We need a new pair of one-hand pruning shears for gardeners and orchard workers who cut living wood all day. They want a clean cut that heals, not a crushed stub. The shears should take green branches up to 20 mm. Reckon on about 600 N at the blade for the thickest ones, and 200 N from the hand. Size them for medium and large hands in thin gloves. They should spring open by themselves, and closing them empty should take 5 to 15 N at the grip: never limp, never tiring.

They live in our belt holster, which takes a closed tool up to 225 mm long, 70 mm wide and 20 mm thick. Keep them under 200 g. In the holster they must stay shut with no sharp edge showing. The hand that holds them has to lock and unlock them, and the lock mustn't drop in by itself during work. Expect rain, sap and grit. Owners should be able to take up wear in the jaws and change a tired spring with ordinary hand tools.

Plan for 100,000 a year. We're a normal hand-tool maker: forging, machining, press work, plastics moulding, heat treatment, grinding and finishing are in house or nearby, and we have regular suppliers for castings, turned parts, wire goods, rubber, timber and catalogue hardware.

## Design

Positions are from the pivot with the tool shut: x toward the tips, y toward the palm, z = 0 where the jaws slide on each other.

**1. What the hand and the branch ask for**

The hard case is a 20 mm green branch: 600 N at the blade from 200 N of hand, a ratio of 3 at the place where the branch really sits. Two other cases matter: a hard squeeze with nothing in the jaws, and the handles flying open when let go.

**2. A blade that passes a hook**

An anvil cutter presses the blade down on a flat bar. It is simple and tolerant, but it crushes the bark on the bar's side. I choose a convex blade that slides past a concave hook. It slices, and the hollow keeps the branch from slipping out. The price is that the two edges must run close together through the whole stroke.

**3. Opening and reach**

- The blade's edge has a radius of 43 mm and the hook's hollow 38 mm. At 30° of opening the hollow takes less than 18 mm, so I open to 45°. A 20 mm branch then seats 37 mm from the pivot.
- The jaws reach about 63 mm forward and the upper handle 140 mm back. I reckon with the middle of the hand 105 mm behind the pivot. The lower handle is drawn to only 128 mm, where a hand 85 mm broad centres at 86 mm at most; it must run back to 148 mm, and the sums at the grip are for that.
- That gives 200 × 105 / 37 = 568 N on the full branch, before spring and friction: short of 600 N. On a branch seated at 30 mm it gives 700 N.
- The holster would allow longer handles. But moving the hand back to 111 mm, the least that could give 600 N, adds about 6 mm to a reach that is already some 120 mm at full opening. I keep the reach, so the shortfall stands until the jaws' edges are redrawn to seat a 20 mm branch 32 mm from the pivot at the same 45°: (200 − 14) × 105 / 32 = 610 N, with about 14 N of the hand lost to the spring and friction. The hook's root stress and its cover over the edge then have to be worked out again, and the force measured on a 20 mm branch, since 610 N leaves no room for error in the estimated losses.

**4. Keeping the edges together**

- The blade is O1 tool steel, 3.1 mm thick and flat toward the hook. A 13.5° bevel, 11.5 mm wide, thins it to 0.34 mm at the edge, where a 25° bevel about 1.5 mm wide finishes it.
- The hook is C45, 3.75 mm thick. Its sliding face rises 0.15 mm from 15 mm ahead of the pivot to the tip. This set takes up the pivot's 0.02 mm of end play and, late in the stroke, presses the edges together where they cross. Early in the stroke I estimate that up to about 0.02 mm stays open between them.
- The hook's edge is relieved on its back to bruise less. The relief runs out on an 8 mm radius toward the throat, so that no notch is left at the root. I estimate 520 MPa there, against a fatigue limit near 630 MPa. Hard chrome lowers that limit, so it must be worked out for the plated hook, and the root deepened if it falls short; this needs testing.

**5. A pivot that stays set**

With a plain bolt and nut through both jaws, every stroke rubs on the fastening. Instead the bolt screws into the hook, M8 × 1, and a thin nut locks it there, so bolt, nut and hook move as one. The blade turns on a 9.95 mm ground shank. The shank ends 0.4 mm short of the hook, which leaves room to take up wear. A 3 mm key in the bolt's tail sets the play and holds the bolt while a 13 mm spanner tightens the nut.

**6. Light handles on steel tangs**

- Steel handles of even 12 × 8 mm section would weigh 68 g each over 90 mm, two thirds of the allowance together. I mould them in PA6-GF30, hollow and ribbed, over tangs that are one piece with the jaws.
- Each tang runs back to x = −73 and bears on the handle's floor. With the bearing near 70 mm, the upper tail takes about 380 N and its two M3 screws 180 N together. If the tang ended at the screws, 16 mm apart, the rear one alone would see 200 × 82 / 16 = 1,025 N.
- The upper handle has a 2 mm TPE skin for the palm. The lower one swells in front to guard the forefinger.

**7. Spring and stops in one place**

- A torsion spring round the pivot could only be changed by taking the jaws apart. A coil spring 28 mm behind the pivot can be squeezed and lifted out by hand.
- It is 11.5 mm outside, of 1.1 mm stainless spring wire (1.4310) with 10.5 active coils and 62 mm free length: about 1.1 N/mm. Shut, at 18.5 mm, it pushes with 47 N, or 47 × 28 / 105 = 12.5 N at the grip, which leaves 2.5 N for the jaws' rubbing. At 45° it is 38.5 mm long and pushes with 25.5 N on an arm of 22.3 mm: 25.5 × 22.3 / 105 = 5.4 N. With 49 mm free length it would be limp there, at 2.4 N. The price is stress: shut, the wire stands at about 940 MPa, half its strength. Squeezing the spring clear of a spur takes about 35 N, still a job for the fingers.
- Each end sits round a steel spur on the tang and a nylon peg beside it, which also keep the long spring from buckling. At the shut stop, 1.5° past the latched position, each spur lands on the other handle's peg. A 200 N squeeze puts 200 × 105 / 28 = 750 N on the two pegs, about 40 MPa each on average, and the nylon cushions the blow.
- At 45° a 3 mm pin in the blade meets the hook's heel. Handles let fly may hit it with an estimated 2.6 kN, so the pin is ordered hardened. Over its free 2.9 mm that bends it with 2,600 × 1.45 / 2.65 = 1,420 MPa, about the steel's whole strength, so it won't last: a thicker pin or a cushioned stop is needed, and must then be tested blow after blow.

**8. A lock under the thumb**

A loop at the handle ends is out of the thumb's reach. I put a small sheet-steel latch on the hook, with its tab above the upper handle's front. Its nose drops into a notch in the blade. The notch's wall lies square to the latch's pivot, so the return spring cannot throw the nose out. Two disc springs press a pip on the latch into one of two seats, 20° apart, to hold it in or out.

**9. Making them at 100,000 a year**

- Blade and hook: blanked, hardened, ground and hard-chromed. Each blank is one thickness with rounded corners. The screw holes are narrow for the plate, so they are drilled.
- Handles: injection moulded, parted on the middle plane. One slide forms the hollow, so the socket, spring pocket and cells open toward the other handle, with draft.
- Soft grip: shot over the upper handle, ending at a step where the mould can shut.
- Latch: progressive die, then hardened and plated.
- Pivot bolt and latch rivet: cold headed. The bolt's thread is rolled and its shank ground.
- Spring: coiled with closed ends, stress relieved, then pressed solid once so that it doesn't shorten in use.
- Bought: M3 × 14 screws and M3 nuts (four each), M8 × 1 thin nut, grooved stop pin, two disc springs.

**10. Order of assembly**

1. Mould the grip over the upper handle.
2. Put the disc springs and latch on the rivet, lay the hook over it and peen the tail.
3. Slide hook and latch into the upper handle; fit nuts and screws with thread locker.
4. Drive the stop pin into the blade, then fix the lower handle to its tang.
5. Grease the faces, join the halves, set the bolt and lock the nut.
6. Open the jaws, squeeze the spring and let it over its pegs.
7. Make a test cut, oil and latch.

**11. Check against the brief**

The model that follows doesn't have the redrawn jaws, the longer lower handle or the thicker pin or cushioned stop yet, and they must be in it before release.

| Target | Verdict |
|---|---|
| 20 mm branch | Met: it fits at 45° |
| 600 N from 200 N | Missed on a full branch: 568 N before losses, an estimated 530 N after; with the lower handle as drawn, 200 × 86 / 37 = 465 N before losses |
| Clean cut | To be tested |
| Medium and large hands, gloves | To be tested; 120 mm reach at full opening is wide, and if medium hands can't span it the handles must be drawn closer |
| Springs open | To be tested, with the set's friction |
| 5 to 15 N to close | Missed as drawn: 47 × 28 / 86 = 15.3 N. With the longer handle 5.4 N at the start and 12.8 N at the shut stop, but not shown until the spring's tolerance is worked in and the jaws' rubbing measured against the 2.2 N left |
| Holster 225 × 70 × 20 mm | Met: 203 × 62 × 17.4 mm; about 212 mm long with the longer handle |
| Under 200 g | Met: 166 g |
| Stays shut in the holster | To be tested with knocks and shaking |
| No edge showing | Met: the hook covers the point up to nearly 3° of opening, and latch play allows an estimated 1.5°; to be worked out again for the redrawn jaws |
| Locked and unlocked by the holding hand | To be tested with gloves |
| Lock stays out during work | To be tested |
| Rain, sap, grit | To be tested; the pivot has grease but no seals |
| Wear and spring | Met: key and spanner for the jaws, fingers for the spring |

The spring is a wear part. With 49 mm free length I would expect 100,000 strokes from stop to stop, and far more at 30°. With 62 mm the stress swings as far but lies about 280 MPa higher, or 320 MPa at the inside of the coils, so the spring will tire sooner; how much sooner must be tested before release.

design.py (build123d, millimetres) builds the pieces and their assembly, and ends with product, the parts list, where each made piece names the folder of its shop programs. Its other words: bodies: what moves as one, the first standing still; joins: how the copies of a body hold; joints: a tree, each at 0 in the pose drawn; after: joints that move first; holds_by: the pair that keeps a setting, or hand, or load; flexible: thin and springy; stops: copies that meet at the end of a range; followers: pushed along until they touch; springs: their two ends; order: each copy with the way it comes from, and how far; show: about six seconds of the product at work; stands: false if it is held, hung or bolted down; set: formed after fitting; yearly: how many are made in a year; spec: the ratings, loads, sizes and flows of such a product; turn: leaves its place by turning.

FILE: design.py
"""One-hand bypass pruning shears, shut and latched.

Jaws and handles are drawn about the pivot: x toward the tips, y toward the palm, z = 0 where the jaws slide on each other.
"""
from functools import cache
from itertools import accumulate
from math import asin, cos, degrees, dist, radians, sin, tan

from build123d import *


TILT, PIVOT_HEIGHT = 20, 70
OPENING, OVERTRAVEL = 45, 1.5  # from the latched pose to the open stop and to the shut stop

# Tang fastenings: ISO 7045 M3 x 14 screws, set with thread locker in ISO 4032 M3 nuts; all lie below the handles' faces
UPPER_SCREWS = [(-23, 14), (-39, 14)]
LOWER_SCREWS = [(-20.5, -13.5), (-36.5, -13.5)]
SCREW_HOLE, HEAD_SEAT, HEAD_POCKET, NUT_SEAT, NUT_POCKET = 3.2, 5.6, 6, 5.5, 5.7
TANG_EDGE, TANG_PLAY = 4.5, 0.15  # from the screws to the spring's seat; play a side at the slot's mouth

# The tangs' tails bear on the handles' floors and carry the hand's force past the necks
TAIL_END, TAIL_H, TAIL_PLAY, UPPER_PAD, LOWER_PAD = -73, 6, 0.5, 10.5, -18.5

HEAD_D, HEAD_H, HEAD_ROUND = 16.5, 3.5, 2
BORE, SHANK_D, SHANK_L, SHANK_LEAD, END_PLAY = 10, 9.95, 2.7, 0.25, 0.02
THREAD_D, PITCH, BOLT_L, POINT, THREAD_MOUTH, KEY, KEY_DEPTH = 8, 1, 12, 0.6, 8.8, 3, 3

# Open stop: a hardened DIN 1472 grooved pin meets the hook's heel and takes the blow when the handles spring open;
# it is driven plain end first from the blade's outer face until it lies flush
PIN_R, PIN_ANGLE = 11, 203
PIN_D, PIN_L = 3, 6

# Blade: its edge is an arc, and the angles along it are taken about that arc's centre
BLADE_T, BEVEL_ANGLE, EDGE_ANGLE = 3.1, 13.5, 25
EDGE_CENTRE, EDGE_R, BEVEL_W = (29, 24), 43, 11.5
HEEL, EDGE_START, PLUNGE, TIP = 242.5, 245, 253.5, 318
SPINE = [(28, 3.5), (-1.3, 13.2)]
LATCH_NOTCH = [(-1, 9.5), (-8, 10.5)]  # its wall lies square to the latch's pivot, so the return spring can't throw the nose out
BLADE_HEEL = [(-12, 1.5), (-16.5, -5.5)]
THROAT = [(2, -11), (7, -12)]
BLADE_TANG = [(TAIL_END, LOWER_PAD + TAIL_H), (TAIL_END, LOWER_PAD), (-45, LOWER_PAD), (-17.5, -20.5)]

# Hook: its sliding face rises toward the tip by the set, which springs the jaws and presses the edges together where they cross
HOOK_T, HOOK_BEVEL, HOOK_BEVEL_FROM = 3.75, 60, 266
FADE_R, FADE_ARC = 8, 60  # toward the throat the bevel fades out on this radius, and leaves no notch at the hook's root
SET, SET_FROM = 0.15, 15
HOOK_BACK = [(9, -17.5), (27, -21), (49, -16.5), (60, -8), (63.5, -1.5)]  # tip
HOLLOW_CENTRE, HOLLOW_R, HOLLOW_FROM, HOLLOW_TO = (33, 24), 38, 248, 319.5
HOOK_HUB, HOOK_WAIST, RIM_R, HEEL_R = [(12.5, 4), (3, 11)], 190, 9, 13.2
HOOK_TANG = [(-7, 14.1), (-15.5, 17.6), (-24, 19.5), (-40, 19.5), (-47, 14.5), (-57, UPPER_PAD), (TAIL_END, UPPER_PAD),
             (TAIL_END, UPPER_PAD - TAIL_H)]

# Handles: runs of (x, y, how far the edge is rounded in), anticlockwise
UPPER_OUTLINE = [
    [(-15, 4.5, 1), (-12, 10, 1), (-5, 16, 1)],
    [(-5, 16, 1), (-18, 21, 1.5), (-26, 24.5, 2), (-36, 28, 2.5), (-47, 31, 2.5)],
    [(-47, 31, 2.5), (-51.5, 21.5, 4), (-56.5, 17.5, 4.5), (-67, 15.5, 5), (-90, 15.5, 5.5), (-110, 14, 6), (-131, 11, 5), (-137.5, 7.5, 4),
     (-139.5, 2.5, 3), (-137.5, -2, 2.5), (-132, -4, 2), (-118, -4, 2), (-99, -2.5, 2), (-78, 1, 2), (-57, 3.5, 2), (-44, 4.5, 1.5),
     (-30, 4.5, 1.5), (-15, 4.5, 1)]]
LOWER_OUTLINE = [
    [(-8, -19.5, 1.5), (-10.5, -12.5, 1.5), (-12.5, -8.5, 1.5), (-16, -6, 1.5), (-22, -5.5, 1.5), (-40, -5.5, 1.5), (-58, -6, 2), (-79, -9, 2),
     (-100, -14.5, 2), (-113, -18.5, 2), (-122, -20.5, 2), (-127, -22, 1.5), (-128.5, -24.5, 1.5), (-125, -28.5, 2.5), (-118, -31, 4),
     (-109, -29.5, 5), (-100, -26.5, 5), (-86, -23.5, 5.5), (-65, -22, 5.5), (-49, -22.5, 5), (-36, -25.5, 4), (-26.5, -29.5, 3)],
    [(-26.5, -29.5, 3), (-8, -19.5, 1.5)]]
CORNER = 1.5
HANDLE_HALF, CROWN_LEVELS, CROWN_ARC = 8.5, 9, 86
DRAFT, CORE_DRAFT, BOSS_DRAFT = 1, 0.75, 0.5
GRIP_EDGE = [(-35, 32), (-40, 25), (-45, 16), (-54, 9), (-68, 6), (-80, 4.5), (-99, 1), (-120, -0.5), (-134, 0), (-142, 4)]
GRIP_T = 2

# Hollows of the handles, open toward each other
UPPER_FLOOR = [(0, 11.5), (-15.5, 18), (-24, 20.5), (-40, 24.5), (-46.5, 22), (-47, 15.5), (-58, UPPER_PAD), (-78, UPPER_PAD), (-95, 9.5),
               (-128, 7), (-137, 2.5)]
LOWER_FLOOR = [(0, -13), (-26, -25.5), (-45, -19.5), (-55, LOWER_PAD), (-73, LOWER_PAD), (-82, -19.5), (-100, -23), (-117, -27.5),
               (-127, -23)]
SOCKET_END, SOCKET_W, BOSS_W, RIB, ROOT_R, MOUTH = -45.5, 10.2, 5.5, 2.5, 0.9, 8
CELLS, UPPER_CELL, LOWER_CELL = 5, (15.5, 5.5), (13.5, 9)  # length and width

# Return spring: each end sits on a tang and a wall of the handle beside it, round a steel spur and a moulded peg
SPRING_X, SPRING_D, WIRE = -28, 11.5, 1.1
SPRING_Z, SPRING_POCKET, RECESS = (BLADE_T - HOOK_T) / 2, 12.4, 2.5
SPRING_TOP, SPRING_FOOT = UPPER_SCREWS[0][1] - TANG_EDGE, LOWER_SCREWS[0][1] + TANG_EDGE
SPRING_L = SPRING_TOP - SPRING_FOOT

# Shut stop: inside the spring, each steel spur lands on the other handle's nylon peg, which cushions the blow
PEG_W, PEG_T, PEG_ROUND, SEAT_WALL = 5.4, 2.9, 1, 3.2
PEG_TIP = (PEG_W / 2 - PEG_ROUND - SPRING_X) * tan(radians(OVERTRAVEL / 2))

# Latch, drawn about its own pivot, a rivet in the hook under the thumb tab
LATCH_AT = (-15, 9.5)
LATCH_T, LATCH_FOLD = 1.2, 1.8
LATCH_EYE, LATCH_HOLE, LATCH_SWING, LATCH_ELBOW, NOSE_PLAY = 4.3, 4.1, 20, 6.5, 0.03
LATCH_BELLY, NOSE_RISE, LATCH_BROW = (7, 2), (-0.3, 3), (12.5, 4.5)
TAB_AT, TAB_SLOPE, STEM_W = (12.5, 10.5), 31, 5.5
TAB_L, TAB_R, TAB_CURL, TAB_TIP = 8, 6, 50, 1.3
TAB_FROM, TAB_TO = 3.2, 8.5
THUMB_RIBS, RIB_Z, RIB_L, RIB_W, RIB_H = (-1.9, -5.8), 6, 2.6, 1.45, 0.3

# Detent: a pip under the latch clicks into one of two conical seats in the hook, shut or drawn back
PIP_R, PIP_ANGLE, PIP_D, PIP_H, SEAT_D, SEAT_CONE = 6, 31, 1.4, 0.2, 2, 118

# Two DIN 2093 C 8 disc springs, stacked crest to crest under the rivet's head, press the latch on the hook with 30 N
DISC_D, DISC_BORE, DISC_T, DISC_FREE, DISC_FITTED = 8, 4.2, 0.2, 0.45, 0.35
RIVET_HEAD_D, RIVET_HEAD_H = 8.5, 1.2
RIVET_D, SHOULDER_D, SHOULDER_L, PEEN_D, PEEN_H = 3, 4, LATCH_T + 2 * DISC_FITTED, 4.6, 0.7


def polar(r, angle, centre=(0, 0)):
    return Vector(centre) + Vector(r, 0).rotate(Axis.Z, angle)


def corners(sketch, *points):
    return [sketch.vertices().sort_by_distance(Vector(p))[0] for p in points]


def spring_seat(y, side):
    """A tang's inner edge, front to rear: the spring's seat with its spur; side is 1 for the hook and -1 for the blade"""
    front, rear = SPRING_X + SPRING_POCKET / 2 + 1, SPRING_X - SPRING_POCKET / 2
    fore, aft, tip = SPRING_X + PEG_W / 2, SPRING_X - PEG_W / 2, side * PEG_TIP
    return [(front, y), (fore, y), (fore, tip), (aft, tip), (aft, y), (rear, y), (rear - 2, y - side * RECESS)]


@cache
def blade_profile():
    heel, belly, tip = (polar(EDGE_R, a, EDGE_CENTRE) for a in (HEEL, 270, TIP))
    seat = spring_seat(SPRING_FOOT, -1)
    with BuildSketch() as profile:
        with BuildLine():
            ThreePointArc(heel, belly, tip)
            ThreePointArc(tip, *SPINE)
            Polyline(SPINE[-1], *LATCH_NOTCH)
            Spline(LATCH_NOTCH[-1], *BLADE_HEEL, seat[0])
            Polyline(*seat, *BLADE_TANG, *THROAT, heel)
        make_face()
        fillet(corners(profile, seat[0], *BLADE_TANG[2:], THROAT[0]), 3)
        fillet(corners(profile, *seat[2:4], *seat[5:]), PEG_ROUND)
        fillet(corners(profile, seat[1], seat[4]), 0.5)
        fillet(corners(profile, *BLADE_TANG[:2], LATCH_NOTCH[1], THROAT[1]), 1.5)
        fillet(corners(profile, SPINE[-1], LATCH_NOTCH[0]), 0.6)
    return profile.sketch


def on_bevel(r, angle):
    """A point of the blade's wide bevel."""
    return polar(r, angle, EDGE_CENTRE) + Vector(0, 0, BLADE_T - (r - EDGE_R + BEVEL_W) * tan(radians(BEVEL_ANGLE)))


def through_plunge(point):
    """The plane through a point and the slanting line at which the bevel ends."""
    foot, top = on_bevel(EDGE_R, HEEL), on_bevel(EDGE_R - BEVEL_W, PLUNGE)
    normal = (top - foot).cross(point - foot)
    return Plane(foot, x_dir=top - foot, z_dir=normal if normal.Z > 0 else -normal)


RUN_OUT = through_plunge(Vector(*THROAT[1], BLADE_T))


def wheel_cut(centre, start, section, angle=100):
    """What a grinding wheel takes along an arc, from the start angle until it runs out; section: (radius, z)."""
    with BuildPart() as cut:
        with BuildSketch(Plane(centre, x_dir=polar(1, start), z_dir=polar(1, start - 90))):
            Polygon(*section, align=None)
        revolve(axis=Axis(centre, (0, 0, 1)), revolution_arc=angle)
    return cut.part


def make_blade():
    toe, slope = EDGE_R + 1, tan(radians(EDGE_ANGLE))
    wide = wheel_cut(EDGE_CENTRE, HEEL - 5, [(EDGE_R - BEVEL_W, BLADE_T), (toe, on_bevel(toe, HEEL).Z), (toe, BLADE_T)])
    wide = wide.split(RUN_OUT, Keep.TOP)
    narrow = wheel_cut(EDGE_CENTRE, EDGE_START, [(EDGE_R - 3, 3 * slope), (toe, -slope), (toe, 3 * slope)])
    with BuildPart() as blade:
        extrude(blade_profile(), BLADE_T)
        add([wide, narrow], mode=Mode.SUBTRACT)
        Hole(BORE / 2)
        with Locations(LOWER_SCREWS):
            Hole(SCREW_HOLE / 2)
        with Locations(polar(PIN_R, PIN_ANGLE)):
            Hole(PIN_D / 2)
    return blade.part


@cache
def hook_profile():
    throat, hollow, tip = (polar(HOLLOW_R, a, HOLLOW_CENTRE) for a in (HOLLOW_FROM, 270, HOLLOW_TO))
    seat = spring_seat(SPRING_TOP, 1)
    # The stop pin runs free round the rim until it meets the heel
    stop = PIN_ANGLE + OPENING + degrees(asin(PIN_D / 2 / PIN_R))
    rim, heel = [polar(RIM_R, a) for a in (HOOK_WAIST, PIN_ANGLE, stop)], polar(HEEL_R, stop)
    with BuildSketch() as profile:
        with BuildLine():
            Spline(heel, *HOOK_BACK)
            Line(HOOK_BACK[-1], tip)
            ThreePointArc(tip, hollow, throat)
            ThreePointArc(throat, *HOOK_HUB)
            Polyline(HOOK_HUB[-1], *HOOK_TANG, *seat[::-1], rim[0])
            ThreePointArc(*rim)
            Line(rim[-1], heel)
        make_face()
        fillet(corners(profile, throat, HOOK_HUB[-1], *HOOK_TANG[:-2], seat[0], rim[0]), 3)
        fillet(corners(profile, *HOOK_TANG[-2:]), 1.5)
        fillet(corners(profile, *seat[2:4], *seat[5:]), PEG_ROUND)
        fillet(corners(profile, rim[-1], heel, HOOK_BACK[-1], tip), 0.8)
        fillet(corners(profile, seat[1], seat[4]), 0.5)
    return profile.sketch


SET_ANGLE = degrees(SET / (HOOK_BACK[-1][0] - SET_FROM))
DETENT_SEATS = [polar(PIP_R, PIP_ANGLE + a, LATCH_AT) for a in (0, LATCH_SWING)]
SEAT_DEPTH = SEAT_D / 2 / tan(radians(SEAT_CONE / 2))
FADE_CENTRE = polar(HOLLOW_R - FADE_R, HOOK_BEVEL_FROM, HOLLOW_CENTRE)


def make_hook():
    """With its set unsprung."""
    width = (HOOK_T + SET) / tan(radians(HOOK_BEVEL))
    relief = [wheel_cut(centre, HOOK_BEVEL_FROM, [(r, SET), (r - 1, SET), (r - 1, -HOOK_T), (r + width, -HOOK_T)], angle)
              for centre, r, angle in [(HOLLOW_CENTRE, HOLLOW_R, 100), (FADE_CENTRE, FADE_R, -FADE_ARC)]]
    with BuildPart() as hook:
        with BuildSketch(Plane.XY.offset(-HOOK_T)):
            add(hook_profile())
        extrude(amount=HOOK_T + 2 * SET)
        with BuildSketch(Plane.XZ):
            Polygon((TAIL_END - 1, 1), (TAIL_END - 1, 0), (SET_FROM, 0), polar(60, SET_ANGLE, (SET_FROM, 0)), (SET_FROM + 60, 1), align=None)
        extrude(amount=30, both=True, mode=Mode.SUBTRACT)
        add(relief, mode=Mode.SUBTRACT)
        CounterSinkHole(THREAD_D / 2, THREAD_MOUTH / 2, counter_sink_angle=90)
        with Locations(UPPER_SCREWS):
            Hole(SCREW_HOLE / 2)
        with Locations(LATCH_AT):
            Hole(RIVET_D / 2)
        with Locations(DETENT_SEATS):
            Cone(0, SEAT_D / 2, SEAT_DEPTH, align=(Align.CENTER, Align.CENTER, Align.MAX), mode=Mode.SUBTRACT)
    return hook.part


def contour(outline, z, inset):
    """The outline at height z, each point drawn in by inset(its rounding), with blended corners."""
    ring = [p for run in outline for p in run[:-1]]
    moved = {}
    for before, here, after in zip(ring[-1:] + ring, ring, ring[1:] + ring[:1]):
        a, b = (Vector(p[1] - q[1], q[0] - p[0]).normalized() for p, q in [(before, here), (here, after)])
        moved[here] = Vector(*here[:2], z) + (a + b) / (1 + a.dot(b)) * inset(here[2])
    runs = []
    for run in outline:
        points = [moved[p] for p in run]
        first, last = (points[1] - points[0]).normalized(), (points[-1] - points[-2]).normalized()
        along = [0, *accumulate(dist(p[:2], q[:2]) for p, q in zip(run, run[1:]))]
        runs.append(Edge.make_spline([points[0] + first * CORNER, *points[1:-1], points[-1] - last * CORNER], [first, last],
                                     parameters=along, scale=False))
    blends = [Edge.make_spline([a @ 1, b @ 0], [a % 1, b % 0]) for a, b in zip(runs, runs[1:] + runs[:1])]
    return Face(Wire([edge for pair in zip(runs, blends) for edge in pair]))


def handle_body(outline, skin=0):
    """A handle's rounded outer form, or what lies a skin's thickness under it."""
    top, levels = radians(CROWN_ARC), []
    for k in range(CROWN_LEVELS):
        turn = top * k / (CROWN_LEVELS - 1)
        z, fall = (HANDLE_HALF - skin) * sin(turn) / sin(top), (1 - cos(turn)) / (1 - cos(top))
        levels.append(contour(outline, z, lambda rounding: skin + z * tan(radians(DRAFT)) + fall * (1 + fall) / 2 * max(rounding - skin, 1)))
    with BuildPart() as body:
        loft(levels)
        mirror(about=Plane.XY)
    return body.part


@cache
def upper_body():
    return handle_body(UPPER_OUTLINE)


@cache
def lower_body():
    return handle_body(LOWER_OUTLINE)


@cache
def grip_zone():
    """The room that the soft grip takes from the upper handle's form."""
    with BuildPart() as zone:
        with BuildSketch():
            with BuildLine():
                Spline(GRIP_EDGE)
                Polyline(GRIP_EDGE[-1], (GRIP_EDGE[-1][0], GRIP_EDGE[0][1]), GRIP_EDGE[0])
            make_face()
        extrude(amount=2 * HANDLE_HALF, both=True)
        add(handle_body(UPPER_OUTLINE, GRIP_T), mode=Mode.SUBTRACT)
    return zone.part


@cache
def peg(side):
    """What a handle puts into the spring, beside its tang's spur"""
    seat = SPRING_TOP if side > 0 else SPRING_FOOT
    with BuildPart() as post:
        with BuildSketch(Plane((SPRING_X, seat, side * SEAT_WALL / 2), x_dir=(1, 0, 0), z_dir=(0, -side, 0))):
            RectangleRounded(PEG_W, PEG_T, PEG_ROUND)
        extrude(amount=abs(seat) - PEG_TIP, taper=BOSS_DRAFT)
    return post.part


def hollow(side, floor, cell, screws, back, front):
    """Tang socket, tail slot, spring pocket and ribbed cells of a handle; side is 1 for the upper and -1 for the lower"""
    mouth = Plane((0, -side * MOUTH, 0), x_dir=(1, 0, 0), z_dir=(0, side, 0))
    seat = MOUTH + abs(screws[0][1]) - TANG_EDGE
    (fore, _), (aft, _) = screws
    with BuildPart() as bosses:  # at the screws, slotted for the tang, and the spring's seat wall between them
        with BuildSketch(mouth.offset(seat)):
            with Locations((fore, 0), (aft, 0)):
                Rectangle(BOSS_W, 2 * HANDLE_HALF)
            with Locations(((fore + aft) / 2, -SEAT_WALL / 2)):
                Rectangle(fore - aft, SEAT_WALL)
        extrude(amount=20, taper=-BOSS_DRAFT)
        with BuildSketch(mouth.offset(seat - 1)):
            with Locations(((fore + aft) / 2, -side * (back + front) / 2)):
                Rectangle(fore - aft + 2 * BOSS_W, front - back + 2 * TANG_PLAY)
        extrude(amount=22, taper=BOSS_DRAFT, mode=Mode.SUBTRACT)
    with BuildPart() as depth:
        with BuildSketch():
            with BuildLine():
                FilletPolyline(*floor, radius=1.5)
                Polyline(floor[-1], (floor[-1][0], -side * MOUTH), (floor[0][0], -side * MOUTH), floor[0])
            make_face()
        extrude(amount=HANDLE_HALF, both=True)
    with BuildPart() as tail:  # slot through the ribs for the tang's tail
        with BuildSketch(mouth):
            with Locations(((TAIL_END + SOCKET_END) / 2, -side * (back + front) / 2)):
                RectangleRounded(SOCKET_END - TAIL_END + 5, front - back + 2 * TAIL_PLAY, 1.5)
        extrude(amount=40, taper=BOSS_DRAFT)
        add(depth.part, mode=Mode.INTERSECT)
    with BuildPart() as room:
        with BuildSketch(mouth):
            with Locations((SOCKET_END / 2, 0)):
                RectangleRounded(-SOCKET_END, SOCKET_W, 1.5)
            with Locations([(SOCKET_END + cell[0] / 2 - k * (cell[0] + RIB), 0) for k in range(1, CELLS + 1)]):
                RectangleRounded(*cell, 1.5)
        extrude(amount=40, taper=CORE_DRAFT)
        add(depth.part, mode=Mode.INTERSECT)
        floors = room.faces().filter_by(lambda face: side * face.normal_at().Y > 0.5)
        fillet([edge for face in floors for edge in face.edges() if edge.geom_type != GeomType.LINE or edge.center().Z ** 2 > 1], ROOT_R)
        add(tail.part)
        add(bosses.part, mode=Mode.SUBTRACT)
        with BuildSketch(mouth):
            with Locations((SPRING_X, -side * SPRING_Z)):
                Circle(SPRING_POCKET / 2)
        extrude(amount=seat, taper=CORE_DRAFT)
        add(peg(side), mode=Mode.SUBTRACT)
    return room.part


@cache
def upper_hollow():
    with BuildPart() as room:
        add(hollow(1, UPPER_FLOOR, UPPER_CELL, UPPER_SCREWS, -HOOK_T, 0))
        # Slot for the latch's stem; its end stops the latch when drawn back
        with Locations((LATCH_AT[0] + STEM_BACK, LATCH_AT[1], -0.3)):
            Box(12, 14, LATCH_T + 1.2, align=Align.MIN)
    return room.part


@cache
def lower_hollow():
    return hollow(-1, LOWER_FLOOR, LOWER_CELL, LOWER_SCREWS, 0, BLADE_T)


def screw_holes(screws):
    """Through holes with a nut pocket in front and a head pocket behind."""
    with BuildPart() as holes:
        with Locations(screws):
            Cylinder(SCREW_HOLE / 2, 2 * HANDLE_HALF)
        with BuildSketch(Plane.XY.offset(NUT_SEAT)):
            with Locations(screws):
                RegularPolygon(NUT_POCKET / 2, 6, major_radius=False)
        extrude(amount=4)
        with BuildSketch(Plane.XY.offset(-HEAD_SEAT)):
            with Locations(screws):
                Circle(HEAD_POCKET / 2)
        extrude(amount=-4)
    return holes.part


def make_upper_handle():
    with BuildPart() as handle:
        add(upper_body())
        add([grip_zone(), upper_hollow(), screw_holes(UPPER_SCREWS)], mode=Mode.SUBTRACT)
        add(peg(1))
    return handle.part


def make_soft_grip():
    with BuildPart() as grip:
        add(upper_body())
        add(grip_zone(), mode=Mode.INTERSECT)
    return grip.part


def make_lower_handle():
    with BuildPart() as handle:
        add(lower_body())
        add([lower_hollow(), screw_holes(LOWER_SCREWS)], mode=Mode.SUBTRACT)
        add(peg(-1))
    return handle.part


TAB = Plane(TAB_AT, x_dir=polar(1, -TAB_SLOPE), z_dir=(0, 0, 1))  # x forward along the thumb tab, y = 0 its top
FOLD_R = LATCH_FOLD + LATCH_T
STEM = [TAB.from_local_coords((x, -FOLD_R)) for x in (0, -STEM_W)]
STEM_BACK = STEM[1].rotate(Axis.Z, LATCH_SWING).X  # the stem's rear edge stands upright here when drawn back

def latch_profile():
    eye = [polar(LATCH_EYE, a) for a in (105, 180, 320)]
    elbow = Vector(STEM_BACK, LATCH_ELBOW).rotate(Axis.Z, -LATCH_SWING)
    chin = Vector(LATCH_NOTCH[0]) - LATCH_AT - (NOSE_PLAY, 0)
    nose = [chin, chin + NOSE_RISE]
    with BuildSketch() as profile:
        with BuildLine():
            ThreePointArc(*eye)
            Polyline(eye[2], LATCH_BELLY, *nose, LATCH_BROW, *STEM, elbow, eye[0])
        make_face()
        fillet(corners(profile, LATCH_BELLY, LATCH_BROW, elbow), 2)
        fillet(corners(profile, *nose), 0.7)
    return profile.sketch


def emboss(plane, length, width, height):
    """A bump with a flat top and walls at 45 degrees, standing on the plane."""
    with BuildPart() as bump:
        with BuildSketch(plane):
            if length > width:
                SlotOverall(length + 2 * height, width + 2 * height)
            else:
                Circle(width / 2 + height)
        extrude(amount=height, taper=45)
    return bump.part

def make_latch():
    with BuildPart() as latch:
        extrude(latch_profile(), LATCH_T)
        Hole(LATCH_HOLE / 2)
        # Fold from the stem into the tab
        with BuildSketch(Plane(TAB.from_local_coords((0, -FOLD_R, FOLD_R)), x_dir=TAB.y_dir, z_dir=TAB.x_dir)):
            Circle(FOLD_R)
            Circle(LATCH_FOLD, mode=Mode.SUBTRACT)
            Rectangle(FOLD_R, FOLD_R, align=(Align.MIN, Align.MAX), mode=Mode.INTERSECT)
            with Locations((LATCH_FOLD, 0)):
                Rectangle(LATCH_T, TAB_TO - FOLD_R, align=Align.MIN)
        extrude(amount=-STEM_W)
        # Curled tail for the thumb
        with BuildSketch(TAB.offset(TAB_FROM)):
            with BuildLine():
                flat = Line((-STEM_W, -LATCH_T / 2), (-TAB_L, -LATCH_T / 2))
                curl = JernArc(flat @ 1, flat % 1, TAB_R - LATCH_T / 2, TAB_CURL)
                PolarLine(curl @ 1, TAB_TIP, direction=curl % 1)
            trace(line_width=LATCH_T)
        extrude(amount=TAB_TO - TAB_FROM)
        # The pip and the thumb ribs, each pushed out from behind
        faces = [(Plane(polar(PIP_R, PIP_ANGLE), z_dir=(0, 0, -1)), PIP_D, PIP_D, PIP_H)]
        faces += [(Plane(TAB.from_local_coords((x, 0, RIB_Z)), x_dir=TAB.z_dir, z_dir=TAB.y_dir), RIB_L, RIB_W, RIB_H) for x in THUMB_RIBS]
        for face, *size in faces:
            add(emboss(face, *size))
            add(emboss(face.offset(-LATCH_T), *size), mode=Mode.SUBTRACT)
    return latch.part


def make_pivot_bolt():
    with BuildPart() as bolt:
        with BuildSketch(Plane.XZ) as section:
            Polygon((0, HEAD_H), (0, -BOLT_L), (THREAD_D / 2, -BOLT_L), (THREAD_D / 2, -SHANK_L), (SHANK_D / 2, -SHANK_L),
                    (SHANK_D / 2, 0), (HEAD_D / 2, 0), (HEAD_D / 2, HEAD_H), align=None)
            fillet(corners(section, (HEAD_D / 2, HEAD_H)), HEAD_ROUND)
            chamfer(corners(section, (SHANK_D / 2, -SHANK_L)), SHANK_LEAD)
            chamfer(corners(section, (THREAD_D / 2, -BOLT_L)), POINT)
        revolve()
        # Socket for the hexagon key that sets the bolt and holds it while the nut is tightened
        with BuildSketch(Plane.XY.offset(-BOLT_L)):
            RegularPolygon(KEY / 2, 6, major_radius=False)
        extrude(amount=KEY_DEPTH, mode=Mode.SUBTRACT)
    return bolt.part


def make_spring():
    with BuildPart() as spring:
        with BuildSketch():
            Circle(SPRING_D / 2)
            Circle(SPRING_D / 2 - WIRE, mode=Mode.SUBTRACT)
        extrude(amount=SPRING_L)
    return spring.part


def make_latch_rivet():
    """As set: the shoulder stands on the hook, and the tail is peened over behind it."""
    top, end = SHOULDER_L + RIVET_HEAD_H, -HOOK_T - PEEN_H
    with BuildPart() as rivet:
        with BuildSketch(Plane.XZ) as section:
            Polygon((0, top), (0, end), (PEEN_D / 2 - PEEN_H, end), (PEEN_D / 2, -HOOK_T), (RIVET_D / 2, -HOOK_T), (RIVET_D / 2, 0),
                    (SHOULDER_D / 2, 0), (SHOULDER_D / 2, SHOULDER_L), (RIVET_HEAD_D / 2, SHOULDER_L), (RIVET_HEAD_D / 2, top), align=None)
            fillet(corners(section, (RIVET_HEAD_D / 2, top)), RIVET_HEAD_H / 2)
        revolve()
    return rivet.part


def make_latch_spring():
    """At its free height."""
    with BuildPart() as disc:
        with BuildSketch(Plane.XZ):
            Polygon((DISC_D / 2, 0), (DISC_D / 2, DISC_T), (DISC_BORE / 2, DISC_FREE), (DISC_BORE / 2, DISC_FREE - DISC_T), align=None)
        revolve()
    return disc.part


def make_tang_screw():
    """ISO 7045 M3 x 14"""
    with BuildPart() as screw:
        Cylinder(2.8, 2.4, align=(Align.CENTER, Align.CENTER, Align.MIN))
        fillet(screw.edges().sort_by(Axis.Z)[-1], 1.3)
        Cylinder(1.5, 14, align=(Align.CENTER, Align.CENTER, Align.MAX))
        with BuildSketch(Plane.XY.offset(2.4)):
            Rectangle(3, 0.7)
            Rectangle(0.7, 3)
        extrude(amount=-1.4, mode=Mode.SUBTRACT)
    return screw.part


def hex_nut(thread, flats, height):
    with BuildPart() as nut:
        Cylinder(flats * 0.58, height, align=(Align.CENTER, Align.CENTER, Align.MIN))
        chamfer(nut.edges().filter_by(GeomType.CIRCLE), flats * 0.07)
        with BuildSketch():
            RegularPolygon(flats / 2, 6, major_radius=False)
        extrude(amount=height, mode=Mode.INTERSECT)
        Hole(thread / 2)
    return nut.part


def make_stop_pin():
    """As fitted: the ridges of its grooved half are pressed flat in the blade."""
    with BuildPart() as pin:
        Cylinder(PIN_D / 2, PIN_L, align=(Align.CENTER, Align.CENTER, Align.MAX))
        chamfer(pin.edges().filter_by(GeomType.CIRCLE), 0.1)
    return pin.part


POSE = Pos(0, 0, PIVOT_HEIGHT) * Rot(90, 0, 0) * Rot(0, 0, TILT)
BACKWARD = Rot(180, 0, 0)

if __name__ == "__main__":
    screw, nut, disc = make_tang_screw(), hex_nut(3, 5.5, 2.4), make_latch_spring()
    assembly = Compound(children=[
        POSE * make_blade(),  # Blade-1
        POSE * make_hook(),  # Hook-1
        POSE * make_upper_handle(),  # Upper handle-1
        POSE * make_soft_grip(),  # Soft grip-1
        POSE * make_lower_handle(),  # Lower handle-1
        POSE * Pos(*LATCH_AT) * make_latch(),  # Latch-1
        POSE * Pos(*LATCH_AT) * make_latch_rivet(),  # Latch rivet-1
        POSE * Pos(*LATCH_AT, LATCH_T + DISC_FITTED - DISC_FREE) * disc,  # Latch spring-1
        POSE * Pos(*LATCH_AT, SHOULDER_L - DISC_FITTED + DISC_FREE) * BACKWARD * disc,  # Latch spring-2
        POSE * Pos(0, 0, BLADE_T + END_PLAY) * make_pivot_bolt(),  # Pivot bolt-1
        POSE * Pos(0, 0, -HOOK_T) * BACKWARD * hex_nut(THREAD_D, 13, 4),  # Pivot nut-1
        POSE * Rot(0, 0, PIN_ANGLE) * Pos(PIN_R, 0, BLADE_T) * make_stop_pin(),  # Stop pin-1
        POSE * Pos(SPRING_X, SPRING_FOOT, SPRING_Z) * Rot(-90, 0, 0) * make_spring(),  # Spring-1
        *[POSE * Pos(*at, -HEAD_SEAT) * BACKWARD * screw for at in UPPER_SCREWS + LOWER_SCREWS],  # Tang screw
        *[POSE * Pos(*at, NUT_SEAT) * nut for at in UPPER_SCREWS + LOWER_SCREWS],  # Tang nut
    ])


def placed(x, y, z=0):
    return list((POSE * Pos(x, y, z)).position)


FRONT, BACK = [0, -1, 0], [0, 1, 0]
SOCKET_MOUTH, PALM, FINGERS = ([cos(radians(TILT + a)), 0, sin(radians(TILT + a))] for a in (-23, 90, 270))

product = {
    "name": "Bypass pruning shears",
    "yearly": 100000,
    "stands": False,
    "pieces": {
        "Blade": {"folder": "blade", "material": "tool steel O1", "finish": "chrome"},
        "Hook": {"folder": "hook", "material": "steel C45", "finish": "chrome",
                 "threads": [{"male": False, "d": THREAD_D, "pitch": PITCH, "from": [0, 0, -HOOK_T], "to": [0, 0, 0]}]},
        "Upper handle": {"folder": "upper_handle", "material": "PA6-GF30", "finish": "#cc3a42 plastic"},
        "Soft grip": {"folder": "soft_grip", "material": "TPE", "finish": "black rubber"},  # a grade that bonds to nylon
        "Lower handle": {"folder": "lower_handle", "material": "PA6-GF30", "finish": "#cc3a42 plastic"},
        "Latch": {"folder": "latch", "material": "steel C45", "finish": "zinc steel"},
        "Pivot bolt": {"folder": "pivot_bolt", "material": "bolt steel 23MnB4", "finish": "blackened steel",  # black zinc flake
                       "threads": [{"male": True, "d": THREAD_D, "pitch": PITCH, "from": [0, 0, -BOLT_L], "to": [0, 0, -SHANK_L - PITCH]}]},
        "Spring": {"folder": "spring", "material": "stainless spring steel 301", "finish": "bright steel"},
        "Stop pin": {"bought": "grooved pin 3 x 6, half length, stainless, hardened 44 to 48 HRC, DIN 1472", "material": "stainless steel 420",
                     "finish": "bright steel"},
        "Latch rivet": {"folder": "latch_rivet", "material": "cold-heading steel C10C", "finish": "zinc steel", "set": True},
        "Latch spring": {"bought": "disc spring DIN 2093 C, 8 x 4.2 x 0.2, stainless, 36 N", "material": "stainless spring steel 301",
                         "finish": "bright steel", "flexible": True},
        "Pivot nut": {"bought": "ISO4035 M8x1"},
        "Tang screw": {"bought": "ISO7045 M3x14"},
        "Tang nut": {"bought": "ISO4032 M3"},
    },
    "bodies": {
        "blade": ["Blade-1", "Lower handle-1", "Stop pin-1", "Tang screw-3", "Tang screw-4", "Tang nut-3", "Tang nut-4"],
        "hook": ["Hook-1", "Upper handle-1", "Soft grip-1", "Latch rivet-1", "Latch spring-1", "Latch spring-2", "Pivot bolt-1", "Pivot nut-1",
                 "Tang screw-1", "Tang screw-2", "Tang nut-1", "Tang nut-2"],
        "latch": ["Latch-1"],
    },
    "joins": [["Soft grip-1", "Upper handle-1", "overmould"], ["Stop pin-1", "Blade-1", "press"], ["Latch rivet-1", "Hook-1", "stake"]],
    "joints": [
        {"name": "jaws", "type": "hinge", "on": "blade", "moves": "hook", "at": placed(0, 0), "axis": BACK, "range": [-OVERTRAVEL, OPENING],
         "after": {"latch.turn": LATCH_SWING}, "holds_by": ["Latch-1", "Blade-1"]},
        # The latch is worked with the handles squeezed, and lifts against its disc springs as the pip climbs from seat to seat
        {"name": "latch", "type": "turn-slide", "on": "hook", "moves": "latch", "at": placed(*LATCH_AT), "axis": FRONT,
         "range": {"turn": [0, LATCH_SWING], "slide": [0, 2 * (DISC_FITTED - DISC_T)]}, "holds_by": ["Latch spring-1", "Latch-1"]},
    ],
    "followers": [{"joint": "latch.slide", "between": ["Latch-1", "Hook-1"], "toward": -1}],
    "stops": [
        {"joint": "jaws", "at": -OVERTRAVEL, "between": ["Hook-1", "Lower handle-1"]},
        {"joint": "jaws", "at": -OVERTRAVEL, "between": ["Blade-1", "Upper handle-1"]},
        {"joint": "jaws", "at": OPENING, "between": ["Stop pin-1", "Hook-1"]},
        {"joint": "latch.turn", "at": 0, "between": ["Latch-1", "Blade-1"]},
        {"joint": "latch.turn", "at": LATCH_SWING, "between": ["Latch-1", "Upper handle-1"]},
    ],
    # The spring bows along the tangs' arc as they open
    "springs": [{"copy": "Spring-1", "from": ["blade", placed(SPRING_X, SPRING_FOOT, SPRING_Z)],
                 "to": ["hook", placed(SPRING_X, SPRING_TOP, SPRING_Z)]}],
    "order": [
        {"group": "hook and latch", "steps": [
            {"put": ["Latch rivet-1"]},
            {"put": ["Latch spring-2"], "from": BACK, "travel": 10},
            {"put": ["Latch spring-1"], "from": BACK, "travel": 10},
            {"put": ["Latch-1"], "from": BACK, "travel": 20},
            {"put": ["Hook-1"], "from": BACK, "travel": 20}]},
        {"group": "upper half", "steps": [
            {"put": ["Upper handle-1"]},
            {"put": ["Soft grip-1"], "from": PALM, "travel": 30},  # moulded in place over the handle
            {"put": ["@hook and latch"], "from": SOCKET_MOUTH, "travel": 80},
            {"put": ["Tang nut-1", "Tang nut-2"], "from": FRONT, "travel": 15},
            {"put": ["Tang screw-1", "Tang screw-2"], "from": BACK, "travel": 25}]},
        {"group": "lower half", "steps": [
            {"put": ["Blade-1"]},
            {"put": ["Stop pin-1"], "from": FRONT, "travel": 15},
            {"put": ["Lower handle-1"], "from": FINGERS, "travel": 40},
            {"put": ["Tang nut-3", "Tang nut-4"], "from": FRONT, "travel": 15},
            {"put": ["Tang screw-3", "Tang screw-4"], "from": BACK, "travel": 25}]},
        {"put": ["@upper half"]},
        {"put": ["@lower half"], "from": FRONT, "travel": 30},
        {"put": ["Pivot bolt-1"], "from": FRONT, "travel": 30},
        {"put": ["Pivot nut-1"], "from": BACK, "travel": 20},
        {"put": ["Spring-1"], "from": FRONT, "travel": 25},  # squeezed and let over its pegs with the jaws open
    ],
    "spec": {"size": [192, None, 90], "grams": 166,
             "work": [{"drive": "jaws", "by": "hand", "out": "jaws", "travel": OPENING, "newtons": 600 * 30}],
             "loads": [{"joint": "jaws", "newtons": 200}]},
    "show": [
        {"move": {"jaws": -OVERTRAVEL}, "seconds": 0.3},
        {"move": {"latch.turn": LATCH_SWING}, "seconds": 0.6},
        {"move": {"jaws": OPENING}, "seconds": 1},
        {"move": {"jaws": -OVERTRAVEL}, "seconds": 1.2},
        {"move": {"jaws": OPENING}, "seconds": 1},
        {"move": {"jaws": -OVERTRAVEL}, "seconds": 1.2},
        {"move": {"latch.turn": 0}, "seconds": 0.6},
        {"move": {"jaws": 0}, "seconds": 0.3},
    ],
}
